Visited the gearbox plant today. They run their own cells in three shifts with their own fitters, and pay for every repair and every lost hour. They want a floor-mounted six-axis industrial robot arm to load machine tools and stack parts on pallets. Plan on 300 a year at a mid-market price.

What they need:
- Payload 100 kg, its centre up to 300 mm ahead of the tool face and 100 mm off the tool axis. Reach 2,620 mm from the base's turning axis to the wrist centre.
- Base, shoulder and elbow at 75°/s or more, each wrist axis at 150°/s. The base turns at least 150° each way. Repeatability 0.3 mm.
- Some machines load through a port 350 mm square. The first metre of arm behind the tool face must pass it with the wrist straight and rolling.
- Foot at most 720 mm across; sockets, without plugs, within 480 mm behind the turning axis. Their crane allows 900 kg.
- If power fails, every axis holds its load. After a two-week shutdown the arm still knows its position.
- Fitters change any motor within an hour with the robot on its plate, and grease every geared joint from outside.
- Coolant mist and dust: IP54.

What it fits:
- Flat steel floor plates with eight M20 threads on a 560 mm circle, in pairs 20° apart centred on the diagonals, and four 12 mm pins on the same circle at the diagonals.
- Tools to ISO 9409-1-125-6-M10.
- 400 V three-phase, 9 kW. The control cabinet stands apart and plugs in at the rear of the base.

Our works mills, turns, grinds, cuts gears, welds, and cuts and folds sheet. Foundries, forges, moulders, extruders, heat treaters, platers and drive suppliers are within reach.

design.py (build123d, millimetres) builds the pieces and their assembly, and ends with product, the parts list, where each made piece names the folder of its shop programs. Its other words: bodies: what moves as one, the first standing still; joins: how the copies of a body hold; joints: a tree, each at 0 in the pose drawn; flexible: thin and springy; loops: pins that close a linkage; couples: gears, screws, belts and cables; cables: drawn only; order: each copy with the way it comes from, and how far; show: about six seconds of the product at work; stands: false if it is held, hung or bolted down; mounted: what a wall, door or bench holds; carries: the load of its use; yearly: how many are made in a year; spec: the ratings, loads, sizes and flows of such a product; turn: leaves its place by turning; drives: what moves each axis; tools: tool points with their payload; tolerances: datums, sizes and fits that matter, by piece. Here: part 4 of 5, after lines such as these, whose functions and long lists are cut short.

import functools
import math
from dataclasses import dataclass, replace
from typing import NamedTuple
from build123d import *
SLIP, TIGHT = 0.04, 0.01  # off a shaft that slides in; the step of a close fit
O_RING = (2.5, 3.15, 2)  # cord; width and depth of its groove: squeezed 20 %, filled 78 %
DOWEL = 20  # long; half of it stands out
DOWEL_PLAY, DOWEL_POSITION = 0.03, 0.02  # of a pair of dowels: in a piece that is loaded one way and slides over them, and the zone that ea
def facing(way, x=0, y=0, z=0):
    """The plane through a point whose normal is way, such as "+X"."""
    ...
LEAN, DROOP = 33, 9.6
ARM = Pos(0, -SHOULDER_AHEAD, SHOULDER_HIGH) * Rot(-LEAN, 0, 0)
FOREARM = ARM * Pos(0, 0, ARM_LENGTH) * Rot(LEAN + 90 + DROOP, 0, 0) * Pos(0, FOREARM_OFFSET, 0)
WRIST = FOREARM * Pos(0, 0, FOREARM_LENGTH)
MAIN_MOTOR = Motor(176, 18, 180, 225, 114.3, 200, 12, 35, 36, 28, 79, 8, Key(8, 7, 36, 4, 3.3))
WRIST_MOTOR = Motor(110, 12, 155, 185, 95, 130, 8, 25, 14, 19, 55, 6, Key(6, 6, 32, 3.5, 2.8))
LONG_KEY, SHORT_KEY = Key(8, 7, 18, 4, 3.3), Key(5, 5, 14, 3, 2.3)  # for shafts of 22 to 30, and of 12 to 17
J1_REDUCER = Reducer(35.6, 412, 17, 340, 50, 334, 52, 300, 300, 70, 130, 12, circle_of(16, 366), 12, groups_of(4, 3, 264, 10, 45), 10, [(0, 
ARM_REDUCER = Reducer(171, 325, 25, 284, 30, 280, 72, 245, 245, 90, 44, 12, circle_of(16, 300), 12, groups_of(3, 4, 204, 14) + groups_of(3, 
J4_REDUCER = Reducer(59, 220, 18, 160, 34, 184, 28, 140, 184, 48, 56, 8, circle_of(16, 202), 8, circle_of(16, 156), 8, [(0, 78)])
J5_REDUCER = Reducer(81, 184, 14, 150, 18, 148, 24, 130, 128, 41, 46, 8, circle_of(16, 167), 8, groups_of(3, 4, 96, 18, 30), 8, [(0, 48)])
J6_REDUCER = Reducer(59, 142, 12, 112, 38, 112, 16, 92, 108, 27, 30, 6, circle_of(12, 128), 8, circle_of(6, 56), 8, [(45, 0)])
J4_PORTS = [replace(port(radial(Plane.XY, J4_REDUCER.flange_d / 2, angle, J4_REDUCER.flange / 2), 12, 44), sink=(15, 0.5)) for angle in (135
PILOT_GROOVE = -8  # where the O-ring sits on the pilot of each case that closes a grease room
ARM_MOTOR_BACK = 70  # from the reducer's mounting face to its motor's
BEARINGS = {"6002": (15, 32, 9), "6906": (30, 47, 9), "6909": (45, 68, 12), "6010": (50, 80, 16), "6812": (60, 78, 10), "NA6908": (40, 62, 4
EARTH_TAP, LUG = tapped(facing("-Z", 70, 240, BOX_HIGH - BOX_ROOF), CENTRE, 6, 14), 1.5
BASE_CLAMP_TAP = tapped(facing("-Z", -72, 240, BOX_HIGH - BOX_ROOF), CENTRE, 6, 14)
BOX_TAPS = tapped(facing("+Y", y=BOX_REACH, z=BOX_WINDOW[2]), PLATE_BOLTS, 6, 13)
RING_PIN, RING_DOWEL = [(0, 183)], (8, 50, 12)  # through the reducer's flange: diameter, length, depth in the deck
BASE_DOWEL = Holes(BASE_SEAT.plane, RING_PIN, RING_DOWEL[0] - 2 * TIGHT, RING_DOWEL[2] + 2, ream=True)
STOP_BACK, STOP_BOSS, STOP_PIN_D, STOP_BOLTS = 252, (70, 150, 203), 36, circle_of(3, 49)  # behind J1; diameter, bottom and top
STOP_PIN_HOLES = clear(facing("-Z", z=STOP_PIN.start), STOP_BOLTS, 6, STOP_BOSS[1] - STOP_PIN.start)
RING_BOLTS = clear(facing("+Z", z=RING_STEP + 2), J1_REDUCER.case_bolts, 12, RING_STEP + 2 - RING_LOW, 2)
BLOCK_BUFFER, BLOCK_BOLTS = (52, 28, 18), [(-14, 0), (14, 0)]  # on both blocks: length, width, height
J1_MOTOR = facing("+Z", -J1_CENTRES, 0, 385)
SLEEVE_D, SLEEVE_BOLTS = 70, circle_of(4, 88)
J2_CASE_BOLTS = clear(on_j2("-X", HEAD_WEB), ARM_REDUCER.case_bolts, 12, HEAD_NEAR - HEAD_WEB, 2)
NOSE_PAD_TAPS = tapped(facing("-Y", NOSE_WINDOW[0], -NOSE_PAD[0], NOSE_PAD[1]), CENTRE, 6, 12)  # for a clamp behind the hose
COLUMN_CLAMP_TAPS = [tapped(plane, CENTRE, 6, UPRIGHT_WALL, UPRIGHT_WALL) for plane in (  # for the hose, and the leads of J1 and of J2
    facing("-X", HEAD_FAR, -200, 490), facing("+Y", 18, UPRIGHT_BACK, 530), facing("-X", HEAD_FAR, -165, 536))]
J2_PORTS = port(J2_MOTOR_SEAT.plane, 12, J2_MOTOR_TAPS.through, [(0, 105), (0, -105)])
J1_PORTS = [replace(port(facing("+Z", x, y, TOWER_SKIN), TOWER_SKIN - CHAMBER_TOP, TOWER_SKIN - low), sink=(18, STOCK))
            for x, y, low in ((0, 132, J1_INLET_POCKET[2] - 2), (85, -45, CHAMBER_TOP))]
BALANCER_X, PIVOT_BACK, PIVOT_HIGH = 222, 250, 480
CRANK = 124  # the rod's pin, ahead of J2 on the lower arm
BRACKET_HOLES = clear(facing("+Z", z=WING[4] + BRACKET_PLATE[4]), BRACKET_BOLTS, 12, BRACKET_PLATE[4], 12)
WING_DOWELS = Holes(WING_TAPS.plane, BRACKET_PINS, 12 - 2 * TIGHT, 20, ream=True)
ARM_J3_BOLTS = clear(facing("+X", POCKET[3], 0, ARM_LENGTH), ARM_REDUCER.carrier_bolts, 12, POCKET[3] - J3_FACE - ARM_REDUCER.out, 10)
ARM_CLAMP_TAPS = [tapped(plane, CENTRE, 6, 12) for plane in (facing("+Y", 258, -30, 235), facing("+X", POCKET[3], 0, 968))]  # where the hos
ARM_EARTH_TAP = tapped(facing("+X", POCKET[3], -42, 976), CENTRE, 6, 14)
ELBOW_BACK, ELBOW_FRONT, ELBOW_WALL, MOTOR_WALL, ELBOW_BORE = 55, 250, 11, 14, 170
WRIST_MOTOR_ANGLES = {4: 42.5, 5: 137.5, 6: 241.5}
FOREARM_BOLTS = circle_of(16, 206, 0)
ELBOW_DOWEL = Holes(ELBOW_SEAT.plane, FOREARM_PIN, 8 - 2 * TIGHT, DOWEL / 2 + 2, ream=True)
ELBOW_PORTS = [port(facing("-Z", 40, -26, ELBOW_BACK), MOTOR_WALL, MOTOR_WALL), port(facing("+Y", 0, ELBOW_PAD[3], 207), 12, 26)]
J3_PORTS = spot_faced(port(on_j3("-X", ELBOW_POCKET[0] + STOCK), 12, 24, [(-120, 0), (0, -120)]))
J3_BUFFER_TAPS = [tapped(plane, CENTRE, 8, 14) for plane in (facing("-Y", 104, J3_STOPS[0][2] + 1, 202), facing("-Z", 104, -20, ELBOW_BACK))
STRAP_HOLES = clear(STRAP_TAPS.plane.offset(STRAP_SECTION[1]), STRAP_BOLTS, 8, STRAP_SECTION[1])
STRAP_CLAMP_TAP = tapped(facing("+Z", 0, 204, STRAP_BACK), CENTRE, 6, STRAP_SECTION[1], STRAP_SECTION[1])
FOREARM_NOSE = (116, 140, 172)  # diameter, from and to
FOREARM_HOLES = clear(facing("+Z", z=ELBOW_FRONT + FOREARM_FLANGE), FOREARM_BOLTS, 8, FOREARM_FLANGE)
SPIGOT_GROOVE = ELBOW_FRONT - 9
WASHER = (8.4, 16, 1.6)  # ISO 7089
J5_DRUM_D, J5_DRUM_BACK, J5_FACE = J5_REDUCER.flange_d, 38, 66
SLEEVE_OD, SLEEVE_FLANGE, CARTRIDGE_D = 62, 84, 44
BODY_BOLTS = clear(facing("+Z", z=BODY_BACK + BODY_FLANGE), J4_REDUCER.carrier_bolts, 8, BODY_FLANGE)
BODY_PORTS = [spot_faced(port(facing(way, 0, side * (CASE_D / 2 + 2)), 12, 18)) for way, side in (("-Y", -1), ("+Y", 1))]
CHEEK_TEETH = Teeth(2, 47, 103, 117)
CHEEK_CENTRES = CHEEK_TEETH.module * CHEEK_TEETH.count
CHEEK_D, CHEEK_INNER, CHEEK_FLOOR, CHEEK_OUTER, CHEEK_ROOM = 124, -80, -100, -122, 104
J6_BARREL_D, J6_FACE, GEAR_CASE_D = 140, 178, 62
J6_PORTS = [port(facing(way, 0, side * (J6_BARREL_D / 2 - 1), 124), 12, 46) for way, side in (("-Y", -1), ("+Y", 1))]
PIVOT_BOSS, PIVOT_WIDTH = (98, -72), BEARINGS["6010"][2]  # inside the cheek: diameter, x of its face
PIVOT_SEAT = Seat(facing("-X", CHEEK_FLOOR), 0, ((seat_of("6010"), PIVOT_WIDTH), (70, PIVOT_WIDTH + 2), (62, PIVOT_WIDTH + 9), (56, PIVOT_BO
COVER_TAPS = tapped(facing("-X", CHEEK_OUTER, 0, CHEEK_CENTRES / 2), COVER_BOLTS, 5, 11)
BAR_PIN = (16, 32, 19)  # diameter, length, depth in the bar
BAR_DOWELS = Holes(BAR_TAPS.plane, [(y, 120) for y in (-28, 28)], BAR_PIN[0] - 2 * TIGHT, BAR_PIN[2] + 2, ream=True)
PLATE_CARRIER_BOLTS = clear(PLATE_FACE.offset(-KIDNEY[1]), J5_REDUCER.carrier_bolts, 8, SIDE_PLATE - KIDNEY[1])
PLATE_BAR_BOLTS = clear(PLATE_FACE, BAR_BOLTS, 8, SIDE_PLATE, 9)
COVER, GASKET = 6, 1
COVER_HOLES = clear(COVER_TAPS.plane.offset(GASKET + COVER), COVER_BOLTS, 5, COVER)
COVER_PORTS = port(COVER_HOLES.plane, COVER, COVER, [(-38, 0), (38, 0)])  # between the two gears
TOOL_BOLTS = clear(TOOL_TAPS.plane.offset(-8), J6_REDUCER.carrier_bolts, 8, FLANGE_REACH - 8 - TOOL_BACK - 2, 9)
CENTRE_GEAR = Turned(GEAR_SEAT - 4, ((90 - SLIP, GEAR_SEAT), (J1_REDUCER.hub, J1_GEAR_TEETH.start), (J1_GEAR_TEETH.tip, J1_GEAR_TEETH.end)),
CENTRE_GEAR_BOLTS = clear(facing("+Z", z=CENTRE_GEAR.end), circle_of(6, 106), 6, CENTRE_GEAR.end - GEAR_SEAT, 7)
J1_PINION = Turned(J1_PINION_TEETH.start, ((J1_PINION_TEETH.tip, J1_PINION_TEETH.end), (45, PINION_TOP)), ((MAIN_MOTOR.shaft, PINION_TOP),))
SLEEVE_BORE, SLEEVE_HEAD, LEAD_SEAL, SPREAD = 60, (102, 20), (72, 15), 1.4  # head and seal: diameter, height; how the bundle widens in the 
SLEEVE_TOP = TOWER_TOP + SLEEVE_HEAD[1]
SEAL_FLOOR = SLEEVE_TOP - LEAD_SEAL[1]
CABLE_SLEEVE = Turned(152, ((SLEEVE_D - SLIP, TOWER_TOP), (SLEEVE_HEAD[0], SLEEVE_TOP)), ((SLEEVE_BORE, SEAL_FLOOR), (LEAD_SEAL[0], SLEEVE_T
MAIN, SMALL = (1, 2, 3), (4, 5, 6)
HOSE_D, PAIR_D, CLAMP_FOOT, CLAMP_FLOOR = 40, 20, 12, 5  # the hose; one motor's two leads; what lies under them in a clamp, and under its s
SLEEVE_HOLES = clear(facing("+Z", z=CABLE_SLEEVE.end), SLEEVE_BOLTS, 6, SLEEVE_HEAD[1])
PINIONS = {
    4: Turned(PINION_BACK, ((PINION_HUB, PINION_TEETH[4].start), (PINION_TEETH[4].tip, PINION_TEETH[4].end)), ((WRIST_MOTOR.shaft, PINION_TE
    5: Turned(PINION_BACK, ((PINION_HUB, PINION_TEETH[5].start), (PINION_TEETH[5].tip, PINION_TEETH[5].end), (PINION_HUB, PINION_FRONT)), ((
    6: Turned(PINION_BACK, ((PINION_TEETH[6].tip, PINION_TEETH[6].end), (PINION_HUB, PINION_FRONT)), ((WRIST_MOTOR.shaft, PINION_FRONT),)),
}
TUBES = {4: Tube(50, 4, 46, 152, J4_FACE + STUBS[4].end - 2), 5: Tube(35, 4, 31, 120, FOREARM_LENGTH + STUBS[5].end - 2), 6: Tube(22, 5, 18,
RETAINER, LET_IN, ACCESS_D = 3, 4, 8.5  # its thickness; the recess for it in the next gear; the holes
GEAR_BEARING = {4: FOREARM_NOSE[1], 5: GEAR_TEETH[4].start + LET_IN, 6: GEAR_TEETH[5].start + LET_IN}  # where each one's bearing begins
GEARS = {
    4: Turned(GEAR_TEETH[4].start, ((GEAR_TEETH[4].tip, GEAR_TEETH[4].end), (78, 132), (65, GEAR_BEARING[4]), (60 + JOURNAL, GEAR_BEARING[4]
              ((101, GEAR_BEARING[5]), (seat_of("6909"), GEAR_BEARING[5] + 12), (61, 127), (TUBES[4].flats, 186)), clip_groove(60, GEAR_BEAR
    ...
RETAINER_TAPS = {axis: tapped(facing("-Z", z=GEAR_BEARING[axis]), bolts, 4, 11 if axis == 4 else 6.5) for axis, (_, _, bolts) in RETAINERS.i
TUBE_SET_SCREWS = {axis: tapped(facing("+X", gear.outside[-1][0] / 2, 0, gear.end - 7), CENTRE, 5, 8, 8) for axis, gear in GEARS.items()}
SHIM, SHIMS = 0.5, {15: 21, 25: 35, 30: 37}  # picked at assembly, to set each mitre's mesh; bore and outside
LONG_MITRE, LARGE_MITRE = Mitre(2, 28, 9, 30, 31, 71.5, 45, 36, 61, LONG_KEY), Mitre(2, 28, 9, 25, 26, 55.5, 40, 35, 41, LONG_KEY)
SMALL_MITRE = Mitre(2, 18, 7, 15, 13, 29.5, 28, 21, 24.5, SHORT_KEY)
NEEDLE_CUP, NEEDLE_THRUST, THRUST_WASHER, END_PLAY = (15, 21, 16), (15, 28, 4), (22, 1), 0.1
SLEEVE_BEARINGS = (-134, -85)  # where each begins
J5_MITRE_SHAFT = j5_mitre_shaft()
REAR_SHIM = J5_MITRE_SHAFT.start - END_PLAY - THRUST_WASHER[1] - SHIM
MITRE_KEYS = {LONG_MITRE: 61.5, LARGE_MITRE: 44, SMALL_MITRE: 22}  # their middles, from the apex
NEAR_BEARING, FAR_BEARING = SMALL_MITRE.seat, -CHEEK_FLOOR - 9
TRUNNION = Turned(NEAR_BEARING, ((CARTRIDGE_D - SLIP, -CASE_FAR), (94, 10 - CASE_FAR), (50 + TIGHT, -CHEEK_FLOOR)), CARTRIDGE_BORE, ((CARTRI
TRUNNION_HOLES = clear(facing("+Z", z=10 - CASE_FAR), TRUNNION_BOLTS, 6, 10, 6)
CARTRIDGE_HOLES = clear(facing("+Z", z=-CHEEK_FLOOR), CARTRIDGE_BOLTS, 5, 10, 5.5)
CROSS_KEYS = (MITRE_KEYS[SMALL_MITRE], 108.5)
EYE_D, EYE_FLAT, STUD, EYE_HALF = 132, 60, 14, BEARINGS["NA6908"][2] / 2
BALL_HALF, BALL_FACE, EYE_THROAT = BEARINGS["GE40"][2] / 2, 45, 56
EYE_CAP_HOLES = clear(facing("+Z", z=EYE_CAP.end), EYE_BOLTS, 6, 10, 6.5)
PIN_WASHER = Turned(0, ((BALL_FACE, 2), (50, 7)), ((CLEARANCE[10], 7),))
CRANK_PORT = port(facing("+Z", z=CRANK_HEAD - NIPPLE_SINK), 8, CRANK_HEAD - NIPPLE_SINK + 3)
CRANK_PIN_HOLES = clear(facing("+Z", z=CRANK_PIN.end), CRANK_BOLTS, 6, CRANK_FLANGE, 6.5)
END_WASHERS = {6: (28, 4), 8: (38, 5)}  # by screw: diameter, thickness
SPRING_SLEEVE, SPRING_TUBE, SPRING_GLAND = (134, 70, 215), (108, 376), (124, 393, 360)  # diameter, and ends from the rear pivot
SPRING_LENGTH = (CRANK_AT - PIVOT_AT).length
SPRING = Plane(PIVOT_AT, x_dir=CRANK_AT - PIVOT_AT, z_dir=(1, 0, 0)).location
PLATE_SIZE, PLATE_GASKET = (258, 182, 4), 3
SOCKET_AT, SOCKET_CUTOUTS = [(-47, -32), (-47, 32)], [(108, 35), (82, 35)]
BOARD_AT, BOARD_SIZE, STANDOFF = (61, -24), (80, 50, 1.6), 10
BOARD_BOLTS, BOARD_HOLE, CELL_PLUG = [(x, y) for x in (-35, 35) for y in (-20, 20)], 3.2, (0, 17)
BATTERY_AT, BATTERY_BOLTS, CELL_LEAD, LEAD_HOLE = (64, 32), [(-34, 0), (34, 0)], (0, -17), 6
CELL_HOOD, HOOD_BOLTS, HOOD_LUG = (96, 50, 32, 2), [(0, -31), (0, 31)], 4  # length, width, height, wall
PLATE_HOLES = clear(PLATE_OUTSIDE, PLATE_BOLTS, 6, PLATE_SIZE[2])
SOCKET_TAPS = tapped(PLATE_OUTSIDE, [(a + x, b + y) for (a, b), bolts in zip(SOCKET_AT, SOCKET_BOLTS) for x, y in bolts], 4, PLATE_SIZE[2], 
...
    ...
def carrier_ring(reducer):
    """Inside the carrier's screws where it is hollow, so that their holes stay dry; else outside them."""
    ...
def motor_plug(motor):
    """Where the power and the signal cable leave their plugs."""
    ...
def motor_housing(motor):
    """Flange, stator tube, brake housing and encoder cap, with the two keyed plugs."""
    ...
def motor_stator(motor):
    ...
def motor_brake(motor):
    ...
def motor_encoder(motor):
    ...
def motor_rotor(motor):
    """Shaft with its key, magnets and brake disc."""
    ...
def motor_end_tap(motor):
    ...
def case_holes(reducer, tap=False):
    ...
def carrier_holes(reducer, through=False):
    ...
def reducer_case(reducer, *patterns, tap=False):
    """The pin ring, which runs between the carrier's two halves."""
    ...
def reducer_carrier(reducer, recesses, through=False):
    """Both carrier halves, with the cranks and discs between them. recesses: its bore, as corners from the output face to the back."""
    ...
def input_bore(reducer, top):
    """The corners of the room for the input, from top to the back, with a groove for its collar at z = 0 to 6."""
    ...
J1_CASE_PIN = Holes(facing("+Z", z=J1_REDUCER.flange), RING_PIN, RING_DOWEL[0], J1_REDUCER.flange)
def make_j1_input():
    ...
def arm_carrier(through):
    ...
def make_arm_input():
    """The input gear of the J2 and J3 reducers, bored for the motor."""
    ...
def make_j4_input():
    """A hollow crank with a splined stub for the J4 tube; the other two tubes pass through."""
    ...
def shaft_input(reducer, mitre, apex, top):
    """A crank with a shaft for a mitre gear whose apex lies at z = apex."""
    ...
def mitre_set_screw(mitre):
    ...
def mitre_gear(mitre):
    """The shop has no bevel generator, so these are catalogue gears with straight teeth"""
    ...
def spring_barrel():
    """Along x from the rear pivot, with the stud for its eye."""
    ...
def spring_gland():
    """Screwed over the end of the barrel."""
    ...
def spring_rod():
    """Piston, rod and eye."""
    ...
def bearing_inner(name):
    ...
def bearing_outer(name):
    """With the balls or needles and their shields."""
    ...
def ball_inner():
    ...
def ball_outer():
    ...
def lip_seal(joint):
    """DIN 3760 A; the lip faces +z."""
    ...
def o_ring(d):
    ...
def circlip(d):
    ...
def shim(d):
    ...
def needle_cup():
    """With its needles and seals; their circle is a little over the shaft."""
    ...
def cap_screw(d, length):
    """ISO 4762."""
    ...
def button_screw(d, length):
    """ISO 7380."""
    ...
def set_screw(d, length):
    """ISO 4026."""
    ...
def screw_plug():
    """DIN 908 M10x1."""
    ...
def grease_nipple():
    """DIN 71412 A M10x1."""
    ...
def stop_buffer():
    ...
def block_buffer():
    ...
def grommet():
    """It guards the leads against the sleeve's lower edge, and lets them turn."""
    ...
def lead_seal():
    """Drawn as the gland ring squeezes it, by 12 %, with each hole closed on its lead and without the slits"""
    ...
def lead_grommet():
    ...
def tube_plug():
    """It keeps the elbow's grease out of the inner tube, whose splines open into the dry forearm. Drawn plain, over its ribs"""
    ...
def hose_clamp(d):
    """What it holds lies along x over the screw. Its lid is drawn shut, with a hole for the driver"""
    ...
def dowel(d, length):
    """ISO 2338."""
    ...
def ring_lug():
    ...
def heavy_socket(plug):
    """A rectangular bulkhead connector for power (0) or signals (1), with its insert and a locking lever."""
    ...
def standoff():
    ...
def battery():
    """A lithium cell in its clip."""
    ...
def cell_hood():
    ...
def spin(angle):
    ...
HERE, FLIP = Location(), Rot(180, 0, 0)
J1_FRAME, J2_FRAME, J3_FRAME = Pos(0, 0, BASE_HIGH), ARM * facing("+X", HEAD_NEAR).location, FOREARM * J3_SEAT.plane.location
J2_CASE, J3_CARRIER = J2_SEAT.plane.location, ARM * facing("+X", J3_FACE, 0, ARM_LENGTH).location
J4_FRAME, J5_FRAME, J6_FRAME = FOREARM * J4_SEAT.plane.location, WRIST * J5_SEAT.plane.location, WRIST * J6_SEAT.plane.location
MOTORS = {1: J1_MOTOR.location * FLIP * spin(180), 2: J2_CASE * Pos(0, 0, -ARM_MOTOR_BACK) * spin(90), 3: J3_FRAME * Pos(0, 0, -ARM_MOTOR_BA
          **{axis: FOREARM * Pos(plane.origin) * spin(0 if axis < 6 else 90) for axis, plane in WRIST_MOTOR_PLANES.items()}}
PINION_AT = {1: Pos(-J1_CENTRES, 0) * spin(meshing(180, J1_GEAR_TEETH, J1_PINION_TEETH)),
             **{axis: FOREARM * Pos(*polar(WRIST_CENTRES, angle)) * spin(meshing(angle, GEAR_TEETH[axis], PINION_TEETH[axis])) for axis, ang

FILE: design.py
ROTORS = {1: PINION_AT[1] * Pos(0, 0, J1_MOTOR.origin.Z) * FLIP, 2: J2_CASE * Pos(0, 0, -ARM_MOTOR_BACK), 3: J3_FRAME * Pos(0, 0, -ARM_MOTOR_BACK),
          **{axis: PINION_AT[axis] * Pos(0, 0, ELBOW_BACK) for axis in WRIST_MOTOR_ANGLES}}
PINION_ENDS = [PINION_AT[axis] * Pos(0, 0, PINIONS[axis].end) for axis in SMALL]
J1_PINION_END = PINION_AT[1] * Pos(0, 0, J1_PINION.start) * FLIP

# The wrist's shafts; a mitre gear shows its mate a gap by half a tooth's turn
HALF_TOOTH = 180 / SMALL_MITRE.count
ACROSS = [WRIST * Pos(0, 0, z) * Plane((0, 0, 0), x_dir=(0, 0, 1), z_dir=(-1, 0, 0)).location for z in (0, CHEEK_CENTRES)]
CROSS = [ACROSS[0] * spin(HALF_TOOTH), ACROSS[1] * spin(-HALF_TOOTH)]
J5_INPUT = WRIST * Plane((0, 0, 0), x_dir=(0, 0, 1), z_dir=(1, 0, 0)).location * spin(180 / LARGE_MITRE.count)
MITRES = {LONG_MITRE: [WRIST], LARGE_MITRE: [J5_INPUT * FLIP], SMALL_MITRE: [WRIST, CROSS[0] * FLIP, CROSS[1] * FLIP, WRIST * Pos(0, 0, CHEEK_CENTRES) * FLIP]}
MITRE_SCREWS = [place * mitre_set_screw(mitre).plane.location * Pos(0, 0, 6 - (mitre.hub - mitre.bore) / 2 - TIGHT) for mitre, places in MITRES.items() for place in places]
MITRE_KEY_AT = {mitre: [place * Pos(mitre.bore / 2, 0, -MITRE_KEYS[mitre]) for place in places] for mitre, places in MITRES.items()}
KEY_AT = {LONG_KEY: MITRE_KEY_AT[LONG_MITRE] + MITRE_KEY_AT[LARGE_MITRE], SHORT_KEY: MITRE_KEY_AT[SMALL_MITRE] + [place * Pos(SMALL_MITRE.bore / 2, 0, CROSS_KEYS[1]) for place in CROSS]}
SHIM_AT = {mitre.bore: [place * Pos(0, 0, -mitre.seat) for place in places] for mitre, places in MITRES.items()}
NEEDLE_CUPS = [WRIST * Pos(0, 0, z) for z in (J5_MITRE_SHAFT.end - NEEDLE_CUP[2], J5_MITRE_SHAFT.start)]
TUBE_SCREWS = [FOREARM * facing("+X", (TUBES[axis].flats - SLIP) / 2 + 5, 0, holes.plane.origin.Z).location for axis, holes in TUBE_SET_SCREWS.items()]
RETAINER_AT = {axis: FOREARM * taps.plane.location for axis, taps in RETAINER_TAPS.items()}
BEARING_AT = {
    "6002": [place * Pos(0, 0, z) for place in ACROSS for z in (NEAR_BEARING, FAR_BEARING)],
    "6906": [FOREARM * Pos(0, 0, GEAR_BEARING[6]), *[WRIST * Pos(0, 0, z) for z in SLEEVE_BEARINGS]],
    "6909": [FOREARM * Pos(0, 0, GEAR_BEARING[5])],
    "6010": [ACROSS[0] * Pos(0, 0, -CHEEK_FLOOR - PIVOT_WIDTH)],
    "6812": [FOREARM * Pos(0, 0, GEAR_BEARING[4])],
    "NA6908": [SPRING * Pos(SPRING_LENGTH, 0, -EYE_HALF)],
}
CRANK_FRAME = ARM * facing("+X", BALANCER_X, -CRANK).location
PIN_END = SPRING * Pos(0, 0, BALL_HALF)
PLATE, EARTHS = BOX_TAPS.plane.offset(PLATE_GASKET).location, [EARTH_TAP.plane.location * spin(180), ARM * ARM_EARTH_TAP.plane.location]
BOARD = PLATE * Pos(*BOARD_AT, -STANDOFF) * FLIP
BATTERY = PLATE * Pos(*BATTERY_AT, PLATE_SIZE[2])
RING_LIFT = O_RING[0] / 2 - O_RING[2]  # an O-ring's middle, from the face that it stands out of
ON_PILOT = Pos(0, 0, PILOT_GROOVE + O_RING[1] / 2)
BLOCKS, BUFFERS = [taps.plane.location for taps in j2_buffer_taps()], [FOREARM * taps.plane.location for taps in J3_BUFFER_TAPS]
CARRIER_DOWELS, LINK_DOWELS = [[frame * Pos(x, y, reducer.out - DOWEL / 2) for frame, reducer in joints for x, y in reducer.pins] for joints in (
    ((J1_FRAME, J1_REDUCER), (J2_FRAME, ARM_REDUCER), (J3_CARRIER, ARM_REDUCER)), ((J4_FRAME, J4_REDUCER), (J5_FRAME, J5_REDUCER), (J6_FRAME, J6_REDUCER)))]
# Two to a grease room: J1, J2, J3, the elbow's gears, J4, the wrist body with J5, the cheek's gears, J6
PLUGS = [frame * seat for frame, ports in ((HERE, [*J1_PORTS, J2_PORTS]), (FOREARM, [J3_PORTS, *ELBOW_PORTS]), (J4_FRAME, J4_PORTS), (WRIST, [*BODY_PORTS, COVER_PORTS, *J6_PORTS])) for holes in ports for seat in holes.seats]
# From the base to the elbow; then those of the J1 and J2 leads
HOSE_CLAMPS = [BASE_CLAMP_TAP.plane.location * spin(90), COLUMN_CLAMP_TAPS[0].plane.location * spin(180), NOSE_PAD_TAPS.plane.location,
               ARM * ARM_CLAMP_TAPS[0].plane.location * spin(-90), ARM * ARM_CLAMP_TAPS[1].plane.location * spin(90), FOREARM * STRAP_CLAMP_TAP.plane.location * spin(180)]
LEAD_CLAMPS = [COLUMN_CLAMP_TAPS[1].plane.location * spin(-90), COLUMN_CLAMP_TAPS[2].plane.location * spin(180)]
CLAMPS = HOSE_CLAMPS + LEAD_CLAMPS


def heads(frame, holes):
    return [frame * seat for seat in holes.seats]


def motor_heads(motor, axes):
    return [MOTORS[axis] * Pos(x, y, -motor.flange) * FLIP for axis in axes for x, y in motor.bolts]


SCREWS = {  # size, length, places
    "Ring screw": (12, 60, heads(HERE, RING_BOLTS)),
    "Centre gear screw": (6, 55, heads(HERE, CENTRE_GEAR_BOLTS)),
    "Column screw": (12, 130, heads(J1_FRAME, carrier_holes(J1_REDUCER, True))),
    "Sleeve screw": (6, 35, heads(Pos(0, 0, RETAINER), SLEEVE_HOLES)),
    "J1 pinion screw": (8, 25, [J1_PINION_END * Pos(0, 0, END_WASHERS[8][1])]),
    "Main motor screw": (12, 45, motor_heads(MAIN_MOTOR, MAIN)),
    "J2 case screw": (12, 65, heads(HERE, J2_CASE_BOLTS)),
    "J2 carrier screw": (12, 120, heads(J2_FRAME, carrier_holes(ARM_REDUCER, True))),
    "J3 case screw": (12, 55, heads(J3_FRAME, case_holes(ARM_REDUCER))),
    "J3 carrier screw": (12, 40, heads(ARM, ARM_J3_BOLTS)),
    "Wrist motor screw": (8, 25, motor_heads(WRIST_MOTOR, SMALL)),
    "J4 pinion screw": (6, 30, [PINION_ENDS[0] * Pos(0, 0, END_WASHERS[6][1])]),
    "Pinion screw": (6, 20, [end * Pos(0, 0, END_WASHERS[6][1]) for end in PINION_ENDS[1:]]),
    "Forearm screw": (8, 40, heads(FOREARM * Pos(0, 0, WASHER[2]), FOREARM_HOLES)),
    "Nose screw": (4, 12, heads(FOREARM * Pos(0, 0, -RETAINER), RETAINER_TAPS[4])),
    "Retainer screw": (4, 8, [head for axis in (5, 6) for head in heads(FOREARM * Pos(0, 0, -RETAINER), RETAINER_TAPS[axis])]),
    "J4 case screw": (8, 35, heads(J4_FRAME, case_holes(J4_REDUCER))),
    "Wrist screw": (8, 40, heads(WRIST, BODY_BOLTS)),
    "J5 case screw": (8, 25, heads(J5_FRAME, case_holes(J5_REDUCER))),
    "J5 carrier screw": (8, 20, heads(WRIST, PLATE_CARRIER_BOLTS)),
    "Side plate screw": (8, 25, heads(WRIST, PLATE_BAR_BOLTS)),
    "Trunnion screw": (6, 14, heads(WRIST * facing("-X").location, TRUNNION_HOLES)),
    "Cartridge screw": (5, 12, heads(WRIST * facing("-X", z=CHEEK_CENTRES).location, CARTRIDGE_HOLES)),
    "Cover screw": (5, 16, heads(WRIST, COVER_HOLES)),
    "J6 case screw": (6, 20, heads(J6_FRAME, case_holes(J6_REDUCER))),
    "Flange screw": (8, 25, heads(WRIST, TOOL_BOLTS)),
    "Bracket screw": (12, 30, heads(HERE, BRACKET_HOLES)),
    "Rear pin screw": (10, 25, [PIN_END * Pos(0, 0, PIN_WASHER.end)]),
    "Eye cap screw": (6, 16, heads(SPRING, EYE_CAP_HOLES)),
    "Crank pin screw": (6, 16, heads(CRANK_FRAME, CRANK_PIN_HOLES)),
    "Clamp screw": (6, 14, [clamp * Pos(0, 0, CLAMP_FLOOR) for clamp in CLAMPS]),
    "Strap screw": (8, 25, heads(FOREARM, STRAP_HOLES)),
    "Stop pin screw": (6, 20, heads(Pos(0, STOP_BACK), STOP_PIN_HOLES)),
    "Buffer screw": (6, 16, [place * Pos(x, y, CLAMP_FLOOR) for place in BLOCKS for x, y in BLOCK_BOLTS]),
    "Earth screw": (6, 12, [earth * Pos(0, 0, LUG) for earth in EARTHS]),
    "Hood screw": (4, 8, [BATTERY * Pos(x, y, HOOD_LUG) for x, y in HOOD_BOLTS]),
    "Plate screw": (6, 16, heads(PLATE, PLATE_HOLES)),
    "Socket screw": (4, 8, [PLATE * Pos(x, y, PLATE_SIZE[2] + 4) for x, y in SOCKET_TAPS.points]),
    "Board screw": (3, 6, [BOARD * Pos(x, y, BOARD_SIZE[2]) for x, y in BOARD_BOLTS] + [BATTERY * Pos(x, y, 2) for x, y in BATTERY_BOLTS]),
}
BUTTON_HEADS = ("Buffer screw", "Nose screw", "Retainer screw")  # low, since the arm's lug or a gear passes over them


def at(places, piece):
    return [place * piece for place in places]


def screws(name):
    size, length, places = SCREWS[name]
    return at(places, (button_screw if name in BUTTON_HEADS else cap_screw)(size, length))


if __name__ == "__main__":
    main_motors, wrist_motors = [MOTORS[axis] for axis in MAIN], [MOTORS[axis] for axis in SMALL]
    arm_input = make_arm_input()
    assembly = Compound(children=[
        make_base(),  # Base-1
        Pos(0, STOP_BACK) * make_stop_pin(),  # Stop pin-1
        make_swivel_ring(),  # Swivel ring-1
        make_column(),  # Column-1
        make_balancer_bracket(),  # Balancer bracket-1
        ARM * make_lower_arm(),  # Lower arm-1
        FOREARM * make_elbow_housing(),  # Elbow housing-1
        FOREARM * make_forearm(),  # Forearm-1
        FOREARM * make_hose_strap(),  # Hose strap-1
        WRIST * make_wrist_body(),  # Wrist body-1
        WRIST * make_swing_housing(),  # Swing housing-1
        WRIST * make_side_plate(),  # Side plate-1
        WRIST * COVER_TAPS.plane.location * make_cheek_gasket(),  # Cheek gasket-1
        WRIST * COVER_TAPS.plane.offset(GASKET).location * make_cheek_cover(),  # Cheek cover-1
        WRIST * make_tool_flange(),  # Tool flange-1
        make_centre_gear(),  # Centre gear-1
        make_cable_sleeve(),  # Cable sleeve-1
        Pos(0, 0, SLEEVE_TOP) * make_gland_ring(),  # Gland ring-1
        PINION_AT[1] * make_j1_pinion(),  # J1 pinion-1
        J1_PINION_END * make_j1_washer(),  # J1 washer-1
        PINION_AT[4] * make_j4_pinion(),  # J4 pinion-1
        PINION_AT[5] * make_j5_pinion(),  # J5 pinion-1
        PINION_AT[6] * make_j6_pinion(),  # J6 pinion-1
        *at(PINION_ENDS, make_pinion_washer()),  # Pinion washer
        FOREARM * make_j4_gear(),  # J4 gear-1
        FOREARM * make_j5_gear(),  # J5 gear-1
        FOREARM * make_j6_gear(),  # J6 gear-1
        RETAINER_AT[4] * make_j4_retainer(),  # J4 retainer-1
        RETAINER_AT[5] * make_j5_retainer(),  # J5 retainer-1
        RETAINER_AT[6] * make_j6_retainer(),  # J6 retainer-1
        FOREARM * make_j4_tube(),  # J4 tube-1
        FOREARM * make_j5_tube(),  # J5 tube-1
        FOREARM * make_j6_shaft(),  # J6 shaft-1
        FOREARM * make_j4_spline_sleeve(),  # J4 spline sleeve-1
        FOREARM * make_j5_spline_sleeve(),  # J5 spline sleeve-1
        FOREARM * make_j6_spline_sleeve(),  # J6 spline sleeve-1
        WRIST * make_j5_mitre_shaft(),  # J5 mitre shaft-1
        WRIST * make_j6_mitre_shaft(),  # J6 mitre shaft-1
        WRIST * make_pinion_sleeve(),  # Pinion sleeve-1
        WRIST * facing("-X").location * make_trunnion(),  # Trunnion-1
        WRIST * facing("-X", z=CHEEK_CENTRES).location * make_cartridge(),  # Cartridge-1
        *at(CROSS, make_cross_shaft()),  # Cross shaft
        *at(CROSS, make_cheek_gear()),  # Cheek gear
        SPRING * make_rear_eye(),  # Rear eye-1
        SPRING * make_eye_cap(),  # Eye cap-1
        SPRING * make_rear_pin(),  # Rear pin-1
        SPRING * make_spacer_ring(),  # Spacer ring-1
        PIN_END * make_pin_washer(),  # Pin washer-1
        CRANK_FRAME * make_crank_pin(),  # Crank pin-1
        *at([SPRING * Pos(SPRING_LENGTH, 0) * side for side in (HERE, FLIP)], make_thrust_ring()),  # Thrust ring
        BOX_TAPS.plane.location * make_plate_gasket(),  # Plate gasket-1
        PLATE * make_connector_plate(),  # Connector plate-1
        BOARD * make_battery_board(),  # Battery board-1
        *at(main_motors, motor_housing(MAIN_MOTOR)),  # Main motor
        *at(main_motors, motor_stator(MAIN_MOTOR)),  # Main motor stator
        *at(main_motors, motor_brake(MAIN_MOTOR)),  # Main motor brake
        *at(main_motors, motor_encoder(MAIN_MOTOR)),  # Main motor encoder

        *at([ROTORS[axis] for axis in MAIN], motor_rotor(MAIN_MOTOR)),  # Main motor rotor
        *at(wrist_motors, motor_housing(WRIST_MOTOR)),  # Wrist motor
        *at(wrist_motors, motor_stator(WRIST_MOTOR)),  # Wrist motor stator
        *at(wrist_motors, motor_brake(WRIST_MOTOR)),  # Wrist motor brake
        *at(wrist_motors, motor_encoder(WRIST_MOTOR)),  # Wrist motor encoder
        *at([ROTORS[axis] for axis in SMALL], motor_rotor(WRIST_MOTOR)),  # Wrist motor rotor
        J1_FRAME * reducer_case(J1_REDUCER, J1_CASE_PIN),  # J1 reducer case-1
        J1_FRAME * reducer_carrier(J1_REDUCER, input_bore(J1_REDUCER, J1_REDUCER.out), through=True),  # J1 reducer carrier-1
        J1_FRAME * make_j1_input(),  # J1 reducer input-1
        J2_CASE * reducer_case(ARM_REDUCER, tap=True),  # J2 reducer case-1
        J2_FRAME * arm_carrier(through=True),  # J2 reducer carrier-1
        J2_CASE * arm_input,  # J2 reducer input-1
        J3_FRAME * reducer_case(ARM_REDUCER),  # J3 reducer case-1
        J3_CARRIER * arm_carrier(through=False),  # J3 reducer carrier-1
        J3_FRAME * arm_input,  # J3 reducer input-1
        J4_FRAME * reducer_case(J4_REDUCER, *J4_PORTS),  # J4 reducer case-1
        J4_FRAME * reducer_carrier(J4_REDUCER, [(SLEEVE_FLANGE / 2, J4_REDUCER.out), (SLEEVE_FLANGE / 2, J4_REDUCER.out - 4), *input_bore(J4_REDUCER, J4_REDUCER.out - 4)]),  # J4 reducer carrier-1
        J4_FRAME * make_j4_input(),  # J4 reducer input-1
        J5_FRAME * reducer_case(J5_REDUCER),  # J5 reducer case-1
        J5_FRAME * reducer_carrier(J5_REDUCER, [(0, J5_REDUCER.out), (0, 32), *input_bore(J5_REDUCER, 32)]),  # J5 reducer carrier-1
        J5_INPUT * Pos(0, 0, J5_FACE) * shaft_input(J5_REDUCER, LARGE_MITRE, -J5_FACE, 30),  # J5 reducer input-1
        J6_FRAME * reducer_case(J6_REDUCER),  # J6 reducer case-1
        J6_FRAME * reducer_carrier(J6_REDUCER, [(0, J6_REDUCER.out), (0, 10), *input_bore(J6_REDUCER, 10)]),  # J6 reducer carrier-1
        J6_FRAME * shaft_input(J6_REDUCER, SMALL_MITRE, CHEEK_CENTRES - J6_FACE, 8),  # J6 reducer input-1
        *at(MITRES[LONG_MITRE], mitre_gear(LONG_MITRE)),  # Long mitre gear
        *at(MITRES[LARGE_MITRE], mitre_gear(LARGE_MITRE)),  # Large mitre gear
        *at(MITRES[SMALL_MITRE], mitre_gear(SMALL_MITRE)),  # Small mitre gear
        SPRING * spring_barrel(),  # Gas spring barrel-1
        SPRING * spring_gland(),  # Gas spring gland-1
        SPRING * spring_rod(),  # Gas spring rod-1
        *at(BEARING_AT["6002"], bearing_inner("6002")),  # Bearing 6002 inner
        *at(BEARING_AT["6002"], bearing_outer("6002")),  # Bearing 6002 outer
        *at(BEARING_AT["6906"], bearing_inner("6906")),  # Bearing 6906 inner
        *at(BEARING_AT["6906"], bearing_outer("6906")),  # Bearing 6906 outer
        *at(BEARING_AT["6909"], bearing_inner("6909")),  # Bearing 6909 inner
        *at(BEARING_AT["6909"], bearing_outer("6909")),  # Bearing 6909 outer
        *at(BEARING_AT["6010"], bearing_inner("6010")),  # Bearing 6010 inner
        *at(BEARING_AT["6010"], bearing_outer("6010")),  # Bearing 6010 outer
        *at(BEARING_AT["6812"], bearing_inner("6812")),  # Bearing 6812 inner
        *at(BEARING_AT["6812"], bearing_outer("6812")),  # Bearing 6812 outer
        *at(BEARING_AT["NA6908"], bearing_inner("NA6908")),  # Bearing NA6908 inner
        *at(BEARING_AT["NA6908"], bearing_outer("NA6908")),  # Bearing NA6908 outer
        SPRING * ball_inner(),  # Bearing GE40 inner-1
        SPRING * ball_outer(),  # Bearing GE40 outer-1
        *at(NEEDLE_CUPS, needle_cup()),  # Needle bearing
        WRIST * Pos(0, 0, J5_MITRE_SHAFT.end) * tube(NEEDLE_THRUST[0] + 0.1, NEEDLE_THRUST[1], 0, NEEDLE_THRUST[2]),  # Thrust bearing-1
        WRIST * Pos(0, 0, REAR_SHIM + SHIM) * tube(SMALL_MITRE.bore + 0.1, THRUST_WASHER[0], 0, THRUST_WASHER[1]),  # Thrust washer-1
        *at(SHIM_AT[15] + [WRIST * Pos(0, 0, REAR_SHIM)], shim(15)),  # Shim 15
        *at(SHIM_AT[25], shim(25)),  # Shim 25
        *at(SHIM_AT[30], shim(30)),  # Shim 30
        Pos(0, 0, CENTRE_GEAR.end - 12) * lip_seal("J1"),  # J1 seal-1
        FOREARM * Pos(0, 0, FOREARM_NOSE[1] + 24) * FLIP * lip_seal("J4"),  # J4 seal-1
        ACROSS[0] * Pos(0, 0, -CHEEK_FLOOR - PIVOT_SEAT.bores[2][1]) * lip_seal("J5"),  # J5 seal-1
        *at([place * Pos(0, 0, RING_LIFT) for place in main_motors], o_ring(motor_ring(MAIN_MOTOR))),  # Main motor O-ring
        *at([place * Pos(0, 0, RING_LIFT) for place in wrist_motors], o_ring(motor_ring(WRIST_MOTOR))),  # Wrist motor O-ring
        J1_FRAME * Pos(0, 0, J1_REDUCER.out + RING_LIFT) * o_ring(carrier_ring(J1_REDUCER)),  # J1 O-ring-1
        *at([place * Pos(0, 0, ARM_REDUCER.out + RING_LIFT) for place in (J2_FRAME, J3_FRAME)], o_ring(carrier_ring(ARM_REDUCER))),  # Arm O-ring
        J4_FRAME * Pos(0, 0, J4_REDUCER.out + RING_LIFT) * o_ring(carrier_ring(J4_REDUCER)),  # J4 O-ring-1
        J5_FRAME * Pos(0, 0, J5_REDUCER.out + RING_LIFT) * o_ring(carrier_ring(J5_REDUCER)),  # J5 O-ring-1
        J6_FRAME * Pos(0, 0, J6_REDUCER.out + RING_LIFT) * o_ring(carrier_ring(J6_REDUCER)),  # J6 O-ring-1
        *at([frame * ON_PILOT for frame in (J2_FRAME, J3_FRAME)], o_ring(bore_ring(ARM_REDUCER.pilot))),  # Arm case O-ring
        J4_FRAME * ON_PILOT * o_ring(bore_ring(J4_REDUCER.pilot)),  # J4 case O-ring-1
        J5_FRAME * ON_PILOT * o_ring(bore_ring(J5_REDUCER.pilot)),  # J5 case O-ring-1
        J6_FRAME * ON_PILOT * o_ring(bore_ring(J6_REDUCER.pilot)),  # J6 case O-ring-1
        FOREARM * Pos(0, 0, SPIGOT_GROOVE + O_RING[1] / 2) * o_ring(bore_ring(ELBOW_BORE)),  # Forearm O-ring-1
        ACROSS[0] * Pos(0, 0, TRUNNION.grooves[0][1] + O_RING[1] / 2) * o_ring(bore_ring(CARTRIDGE_D)),  # Trunnion O-ring-1
        Pos(0, 0, CABLE_SLEEVE.grooves[0][1] + O_RING[1] / 2) * o_ring(bore_ring(SLEEVE_D)),  # Sleeve O-ring-1
        *at([place * Pos(0, 0, CHEEK_TEETH.end) for place in CROSS] + [WRIST * Pos(0, 0, REAR_SHIM) * FLIP], circlip(15)),  # Circlip 15
        *at([FOREARM * Pos(0, 0, GEARS[6].grooves[0][1]), WRIST * Pos(0, 0, SLEEVE_BEARINGS[0]) * FLIP], circlip(30)),  # Circlip 30
        FOREARM * Pos(0, 0, GEARS[5].grooves[0][1]) * circlip(45),  # Circlip 45-1
        FOREARM * Pos(0, 0, GEARS[4].grooves[0][1]) * circlip(60),  # Circlip 60-1
        *at(KEY_AT[LONG_KEY], key_shape(LONG_KEY, 0, 0, LONG_KEY.height)),  # Long key
        *at(KEY_AT[SHORT_KEY], key_shape(SHORT_KEY, 0, 0, SHORT_KEY.height)),  # Short key
        *at(MITRE_SCREWS, set_screw(5, 6)),  # Mitre set screw
        *at(TUBE_SCREWS, set_screw(5, 5)),  # Tube set screw
        FOREARM * Pos(0, 0, TUBES[6].start) * tube_plug(),  # Tube plug-1
        Pos(0, 0, CABLE_SLEEVE.start) * FLIP * grommet(),  # Grommet-1
        Pos(0, 0, SEAL_FLOOR) * lead_seal(),  # Lead seal-1
        *at(HOSE_CLAMPS, hose_clamp(HOSE_D)),  # Hose clamp
        *at(LEAD_CLAMPS, hose_clamp(PAIR_D)),  # Lead clamp
        *at(EARTHS, ring_lug()),  # Earth lug
        *at([seat * Pos(0, 0, -17) for seat in WING_DOWELS.seats], dowel(12, 40)),  # Bracket dowel
        *at([seat * Pos(0, 0, -BAR_PIN[2]) for seat in heads(WRIST, BAR_DOWELS)], dowel(*BAR_PIN[:2])),  # Side plate dowel
        BASE_DOWEL.seats[0] * Pos(0, 0, -RING_DOWEL[2]) * dowel(*RING_DOWEL[:2]),  # Ring dowel-1
        *at(CARRIER_DOWELS, dowel(ARM_REDUCER.pin, DOWEL)),  # Carrier dowel
        *at(LINK_DOWELS + heads(FOREARM * Pos(0, 0, -DOWEL / 2), ELBOW_DOWEL), dowel(J4_REDUCER.pin, DOWEL)),  # Link dowel
        *at(heads(FOREARM, FOREARM_HOLES), tube(*WASHER[:2], 0, WASHER[2])),  # Forearm washer
        *at(BLOCKS, block_buffer()),  # Block buffer
        *at(BUFFERS, stop_buffer()),  # Buffer
        *at(PLUGS, screw_plug()),  # Plug
        CRANK_FRAME * CRANK_PORT.plane.location * grease_nipple(),  # Grease nipple-1
        PLATE * Pos(*SOCKET_AT[0], PLATE_SIZE[2]) * heavy_socket(0),  # Power socket-1
        PLATE * Pos(*SOCKET_AT[1], PLATE_SIZE[2]) * heavy_socket(1),  # Signal socket-1
        *at([BOARD * Pos(x, y, -STANDOFF) for x, y in BOARD_BOLTS], standoff()),  # Standoff
        BATTERY * battery(),  # Battery-1
        BATTERY * cell_hood(),  # Cell hood-1
        BATTERY * Pos(*CELL_LEAD) * lead_grommet(),  # Lead grommet-1
        *screws("Ring screw"),  # Ring screw
        *screws("Centre gear screw"),  # Centre gear screw
        *screws("Column screw"),  # Column screw
        *screws("Sleeve screw"),  # Sleeve screw
        *screws("J1 pinion screw"),  # J1 pinion screw
        *screws("Main motor screw"),  # Main motor screw
        *screws("J2 case screw"),  # J2 case screw
        *screws("J2 carrier screw"),  # J2 carrier screw
        *screws("J3 case screw"),  # J3 case screw
        *screws("J3 carrier screw"),  # J3 carrier screw
        *screws("Wrist motor screw"),  # Wrist motor screw
        *screws("J4 pinion screw"),  # J4 pinion screw
        *screws("Pinion screw"),  # Pinion screw
        *screws("Forearm screw"),  # Forearm screw
        *screws("Nose screw"),  # Nose screw
        *screws("Retainer screw"),  # Retainer screw
        *screws("J4 case screw"),  # J4 case screw
        *screws("Wrist screw"),  # Wrist screw
        *screws("J5 case screw"),  # J5 case screw
        *screws("J5 carrier screw"),  # J5 carrier screw
        *screws("Side plate screw"),  # Side plate screw
        *screws("Trunnion screw"),  # Trunnion screw
        *screws("Cartridge screw"),  # Cartridge screw
        *screws("Cover screw"),  # Cover screw
        *screws("J6 case screw"),  # J6 case screw
        *screws("Flange screw"),  # Flange screw
        *screws("Bracket screw"),  # Bracket screw
        *screws("Rear pin screw"),  # Rear pin screw
        *screws("Eye cap screw"),  # Eye cap screw
        *screws("Crank pin screw"),  # Crank pin screw
        *screws("Clamp screw"),  # Clamp screw
        *screws("Strap screw"),  # Strap screw
        *screws("Stop pin screw"),  # Stop pin screw
        *screws("Buffer screw"),  # Buffer screw
        *screws("Hood screw"),  # Hood screw
        *screws("Earth screw"),  # Earth screw
        *screws("Plate screw"),  # Plate screw
        *screws("Socket screw"),  # Socket screw
        *screws("Board screw"),  # Board screw
    ])


# ================================================================ the product

LIME, BLACK = "#b4e02c paint", "#1c1c1c paint"
# The iron is EN-GJS-500-7, the aluminium castings are aged to T6, and the 42CrMo4 bar comes quenched and tempered.
IRON, ALLOY, CASE_STEEL, SHAFT_STEEL = "ductile iron", "aluminium A356", "case-hardening steel 16MnCr5", "steel C45"
PAYLOAD = 100
AXES = ("J1", "J2", "J3", "J4", "J5", "J6")


def made(material, finish, *names):
    return {name: {"folder": name.lower().replace(" ", "_"), "material": material, "finish": finish} for name in names}


def bought(sold_as, grams, finish="steel", material="steel", threads=()):
    return {"bought": sold_as, "grams": grams, "finish": finish, "material": material, **({"threads": list(threads)} if threads else {})}


def tapped_holes(holes):
    ends = [[list((holes.plane.location * Pos(x, y, z)).position) for z in (0, -holes.depth)] for x, y in holes.points]
    return [{"male": False, "d": holes.d, "pitch": holes.pitch, "from": mouth, "to": floor} for mouth, floor in ends]


def stud(d, pitch, start, end):
    return {"male": True, "d": d, "pitch": pitch, "from": start, "to": end}


def motor_pieces(name, motor, sold_as, grams):
    return {
        name: bought(sold_as, 0.22 * grams, BLACK, "aluminium"),
        f"{name} stator": bought(sold_as, 0.4 * grams, "copper"),
        f"{name} brake": bought(sold_as, 0.14 * grams),
        f"{name} encoder": bought(sold_as, 0.02 * grams, "black plastic", "PC"),
        f"{name} rotor": bought(sold_as, 0.22 * grams, threads=tapped_holes(motor_end_tap(motor))),
    }


def reducer_pieces(joint, sold_as, grams, input_grams, finish, case=(), carrier=(), hub=()):
    return {
        f"{joint} reducer case": bought(sold_as, 0.36 * grams, finish, threads=case),
        f"{joint} reducer carrier": bought(sold_as, 0.64 * grams - input_grams, finish, threads=carrier),
        f"{joint} reducer input": bought(sold_as, input_grams, threads=hub),
    }


def bearing_pieces(name):
    bore, outside, width = BEARINGS[name]
    kind = {"NA": f"sealed needle roller bearing {name} UU, with oil holes in both rings",
            "GE": f"sealed maintenance-free spherical plain bearing {name}-UK-2RS"}.get(name[:2], f"deep groove ball bearing {name}-2RS C3")
    sold_as = f"{kind}, {bore} x {outside} x {width}"
    grams = round(0.0044 * (outside**2 - bore**2) * width)
    return {f"Bearing {name} inner": bought(sold_as, 0.35 * grams), f"Bearing {name} outer": bought(sold_as, 0.65 * grams)}


def o_ring_piece(d):
    return {"bought": f"ORING {d - O_RING[0]:g}x{O_RING[0]}"}


def of(name, *numbers):
    """Copies by their numbers; all the screws of a name if none is given."""
    return [f"{name}-{k}" for k in numbers or range(1, len(SCREWS[name][2]) + 1 if name in SCREWS else 2)]


def one(*names):
    return [copy for name in names for copy in of(name)]


def motor_of(axis):
    """Its fixed parts, its rotor, its O-ring and its screws."""
    name, k = ("Main motor", axis) if axis in MAIN else ("Wrist motor", axis - 3)
    return [f"{name}{part}-{k}" for part in ("", " stator", " brake", " encoder")], of(f"{name} rotor", k), of(f"{name} O-ring", k), of(f"{name} screw", *range(4 * k - 3, 4 * k + 1))


def motor_fixed(*axes):
    return [copy for axis in axes for k in (0, 2, 3) for copy in motor_of(axis)[k]]


def reducer_of(joint):
    return one(*[f"{joint} reducer {part}" for part in ("case", "carrier", "input")])


def inner(name, *numbers):
    return of(f"Bearing {name} inner", *numbers)


def outer(name, *numbers):
    return of(f"Bearing {name} outer", *numbers)


def bearing(name, *numbers):
    return inner(name, *numbers) + outer(name, *numbers)


def point(frame, x=0, y=0, z=0):
    return [round(v, 4) for v in (frame * Pos(x, y, z)).position]


def way(frame, x=0, y=0, z=1):
    return [round(v, 8) for v in ((frame * Pos(x, y, z)).position - frame.position).normalized()]


def hinge(name, on, frame, limits=None, moves=None):
    return {"name": name, "type": "hinge", "on": on, "moves": moves or name, "at": point(frame), "axis": way(frame), **({"range": limits} if limits else {})}


def axis_of(name, on, frame, limits, moves):
    """One of the six axes; the controller holds the other five while it runs."""
    return {**hinge(name, on, frame, limits, moves), "after": {other: 0 for other in AXES if other != name}}


def pose(seconds, *angles):
    return {"move": dict(zip(AXES, angles)), "seconds": seconds}


def couple(follows, drive, ratio, follower, driver, **more):
    return {"follows": follows, "drive": drive, "ratio": ratio, "between": [follower, driver], **more}


def geared(joint, follows, ratio):
    return couple(follows, joint, ratio, f"{joint} reducer input-1", f"{joint} reducer carrier-1", unit=True)


def drive(axis, rated, peak, speed, **more):
    fixed, rotor, _, _ = motor_of(axis)
    return {"joint": f"J{axis}", "by": [fixed[1], rotor[0]], "rated": rated, "peak": peak, "speed": speed, "brake": True, **more}


def put(copies, direction=None, travel=0):
    return {"put": copies, **({"from": direction, "travel": travel} if direction else {})}


def each(copies, direction, travel):
    return [put([copy], direction, travel) for copy in copies]


def group(name, *steps):
    return {"group": name, "steps": list(steps)}


def motor_steps(axis, pinion=(), washer=(), screw=()):
    """The motor is made ready with its O-ring and pinion, then set on its seat."""
    fixed, rotor, ring, bolts = motor_of(axis)
    out, back = way(MOTORS[axis]), way(MOTORS[axis], z=-1)
    return [group(f"J{axis} motor", put(fixed + rotor), *[put(list(parts), out, 100) for parts in (ring, pinion, washer, screw) if parts]), put([f"@J{axis} motor"], back, 300), put(bolts, back, 260)]


def mitre_steps(mitre, k, name):
    """Shim, key, gear and set screw, on their shaft."""
    place, before = MITRES[mitre][k - 1], {LONG_MITRE: 0, LARGE_MITRE: 1, SMALL_MITRE: 2}[mitre]
    key = of("Short key", k) if mitre == SMALL_MITRE else of("Long key", before + k)
    path = [[(mitre.key.in_shaft + 1) * v for v in way(place, 1, 0, 0)], [50 * v for v in way(place)]]
    return [put(of(f"Shim {mitre.bore}", k), way(place), 50), {"put": key, "path": path}, put(of(name, k), way(place), 60), put(of("Mitre set screw", before + k), way(MITRE_SCREWS[before + k - 1]), 30)]


def cross_shaft_steps(k, housing, *first):
    """A cross shaft with its bearings and mitre gear, in its trunnion or cartridge.

    As on the J5 mitre shaft, the first bearing's inner ring is backed while the shaft goes in, and the second is pressed on both rings at once.
    """
    return group(housing, put(of(housing)), *first, put(bearing("6002", 2 * k - 1), NEAR, 30), put(of("Cross shaft", k), FAR, 130), put(bearing("6002", 2 * k), FAR, 40), *mitre_steps(SMALL_MITRE, k + 1, "Small mitre gear"))


def tube_steps(axis, name, rings, clip):
    """A drive tube is welded; then its gear gets its bearing, the retainer caught between them, and the tube."""
    return [group(name, put(one(name)), put(one(f"J{axis} spline sleeve"), AHEAD, 30)),
            group(f"J{axis} gear", put(rings), put(one(f"J{axis} retainer"), BACK, 20), put(one(f"J{axis} gear"), BACK, 70), put(of(clip), AHEAD, 60), put([f"@{name}"], AHEAD, 60), put(of("Tube set screw", axis - 3), NEAR, 20))]


def clamp_of(*numbers):
    """Clamps with their screws."""
    return [copy for k in numbers for copy in (of("Hose clamp", k) if k <= len(HOSE_CLAMPS) else of("Lead clamp", k - len(HOSE_CLAMPS))) + of("Clamp screw", k)]


def clamp_steps(*numbers, travel=70):
    return [put([copy], way(CLAMPS[k - 1]), travel) for k in numbers for copy in clamp_of(k)]


def plug_steps(*numbers):
    return [put(of("Plug", k), way(PLUGS[k - 1]), 40) for k in numbers]


def cable(d, *points, finish="black rubber"):
    return {"d": d, "finish": finish, "through": [[body, point(frame, *place), way(frame, *heading)] for body, frame, place, heading in points]}


def clamped(body, k, along=0):
    """The middle line of a clamp, or so far along it."""
    return body, CLAMPS[k - 1], (along, 0, CLAMP_FOOT + (HOSE_D if k <= len(HOSE_CLAMPS) else PAIR_D) / 2), (1, 0, 0)


def bundled(place, *points):
    """The points of one lead, at its place across a bundle whose middle line is given."""
    across, lie = Vector(0.8, 0, 0.6), []
    for body, frame, middle, heading in points:
        along = Vector(way(frame, *heading))
        across = (across - along * across.dot(along)).normalized()
        lie.append((body, HERE, tuple(Vector(point(frame, *middle)) + across * place[0] + along.cross(across) * place[1]), tuple(along)))
    return lie


def lead(axis, plug):
    """The end of a cable, at the power (0) or signal (1) plug of a motor."""
    return "column" if axis < 3 else "elbow", MOTORS[axis], motor_plug(MAIN_MOTOR if axis in MAIN else WRIST_MOTOR)[plug], (0, -1, 0)


def rising(axis, plug, place):
    """A lead from its socket through the clamp in the base, round a free loop, and up through J1 and its hole in the seal."""
    contact = SOCKET_AT[plug][0] + 13 * (axis - 3.5), SOCKET_AT[plug][1], -18
    downward = bundled(place, ("base", HERE, (0, 0, CABLE_SLEEVE.start - 10), ABOVE), ("base", HERE, (36, -90, 32), (0.1, 1, 0.25)), ("base", HERE, (-40, -182, 30), (1, 0.15, -0.15)),
                       ("base", HERE, (-140, 56, 86), (-0.55, -1, -0.3)), clamped("base", 1))
    return [("base", PLATE, contact, BELOW), *downward[::-1], *[("column", HERE, (SPREAD * place[0], SPREAD * place[1], z), ABOVE) for z in (SEAL_FLOOR - 5, SLEEVE_TOP + 5)]]


def into_hose(place):
    return bundled([0.8 * v for v in place], ("column", HERE, (-42, -72, 472), (-0.55, -0.75, 0.35)), clamped("column", 2))


def on_elbow(*points):
    return [("elbow", FOREARM, place, heading) for place, heading in points]


ABOVE, BELOW, NEAR, FAR, BEHIND = [0, 0, 1], [0, 0, -1], [1, 0, 0], [-1, 0, 0], [0, 1, 0]
AHEAD, BACK = way(FOREARM), way(FOREARM, z=-1)
ELBOW_ANGLE = LEAN + DROOP  # the forearm, down from square to the lower arm
MAIN_SERVO = "AC servo motor 400 V 4.4 kW, 28 N m at 1500 rpm, 71 N m peak, 3000 rpm at most, 176 flange, with shaft seal, 24 V brake of 44 N m, absolute encoder and thermistor"
WRIST_SERVO = "AC servo motor 400 V 2 kW, 6.4 N m at 3000 rpm, 19 N m peak, 5000 rpm at most, 110 flange, with shaft seal, 24 V brake of 8 N m, absolute encoder and thermistor"
GLAND_THREAD = stud(SPRING_TUBE[0], 2, [SPRING_GLAND[2], 0, 0], [SPRING_TUBE[1], 0, 0])
GAS_SPRING = "nitrogen gas spring 25 kN, 32 kN pushed in, rod 50, stroke 170, with filling valve, with rod eye and M20x1.5 stud"

IN_PAIR = [(-3.3, 0), (6.3, 0)]
ON_COLUMN = {  # the lie of the two leads of J1 and of J2, through their clamps
    1: [("column", HERE, (14, -62, 445), (0.1, -0.8, 0.6)), clamped("column", 7), ("column", HERE, (9, -33, 612), (-0.25, 1, 0)), ("column", HERE, (-58, 196, 560), (-1, 0.3, -0.2)), ("column", HERE, (-124, 180, 544), (-0.85, -1, -0.25))],
    2: [("column", HERE, (-36, -70, 505), (-0.5, -0.7, 0.5)), clamped("column", 8), ("column", HERE, (-152, -380, 496), (-0.25, -1, 0)), ("column", HERE, (-172, -482, 604), (-0.1, -0.1, 1))]}
ON_ELBOW = {  # from the end of the hose; those of J3 and J6 drop down the far side
    (3, 0): [((-135, 110, -135), (-0.15, -1, -0.15)), ((-135, -130, -205), (0, -1, -0.3))], (3, 1): [((-146, 110, -140), (-0.2, -1, -0.1)), ((-185, -130, -175), (-0.1, -1, -0.2))],
    (4, 0): [((-48, 207, -74), (-0.05, 0.3, 1)), ((-18, 218, -33), (1, 0, 0.35))], (4, 1): [((-31, 195, -85), (-0.25, -0.4, 1)), ((-23, 188, -62), (1, -0.15, 0.9))], (5, 0): [], (5, 1): [],
    (6, 0): [((-137, 101, -114), (-0.15, -1, 0.15)), ((-182, -42, -75), (0.25, -1, 0.25))], (6, 1): [((-144, 110, -124), (-0.1, -1, 0)), ((-152, -40, -114), (0, -1, 0))]}
FOREARM_WASHERS = of("Forearm washer", *range(1, len(FOREARM_BOLTS) + 1))


def doweled(holes, zone=DOWEL_POSITION):
    """Both holes of a pair are reamed in one set-up."""
    return {"features": [{"at": point(seat * Pos(0, 0, -holes.depth / 2)), "position": zone} for seat in holes.seats]}


product = {
    "name": "Six-axis industrial robot, 100 kg",
    "yearly": 300,
    "pieces": {
        **made(IRON, BLACK, "Base", "Balancer bracket"),
        **made(IRON, LIME, "Swivel ring", "Column", "Lower arm", "Wrist body", "Swing housing"),
        **made(ALLOY, LIME, "Elbow housing", "Forearm"),
        **made("aluminium 7075-T6", LIME, "Side plate"),
        **made("aluminium 6061-T6", LIME, "Cheek cover", "Eye cap"),
        **made("rubber NBR", "black rubber", "Cheek gasket", "Plate gasket"),
        **made("alloy steel 42CrMo4", "steel", "Centre gear", "J1 pinion", "J4 pinion", "J5 pinion", "J6 pinion", "J4 gear", "J5 gear", "J6 gear", "Cheek gear"),
        **made("structural steel S355", "steel", "J4 tube", "J5 tube", "J6 shaft"),
        **made(SHAFT_STEEL, "steel", "J4 spline sleeve", "J5 spline sleeve", "J6 spline sleeve", "Cross shaft", "Pinion sleeve", "Cartridge"),
        **made(CASE_STEEL, "steel", "J6 mitre shaft"),
        **made("alloy steel 42CrMo4", "steel", "J5 mitre shaft"),
        **made("structural steel S355", "zinc steel", "Stop pin"),
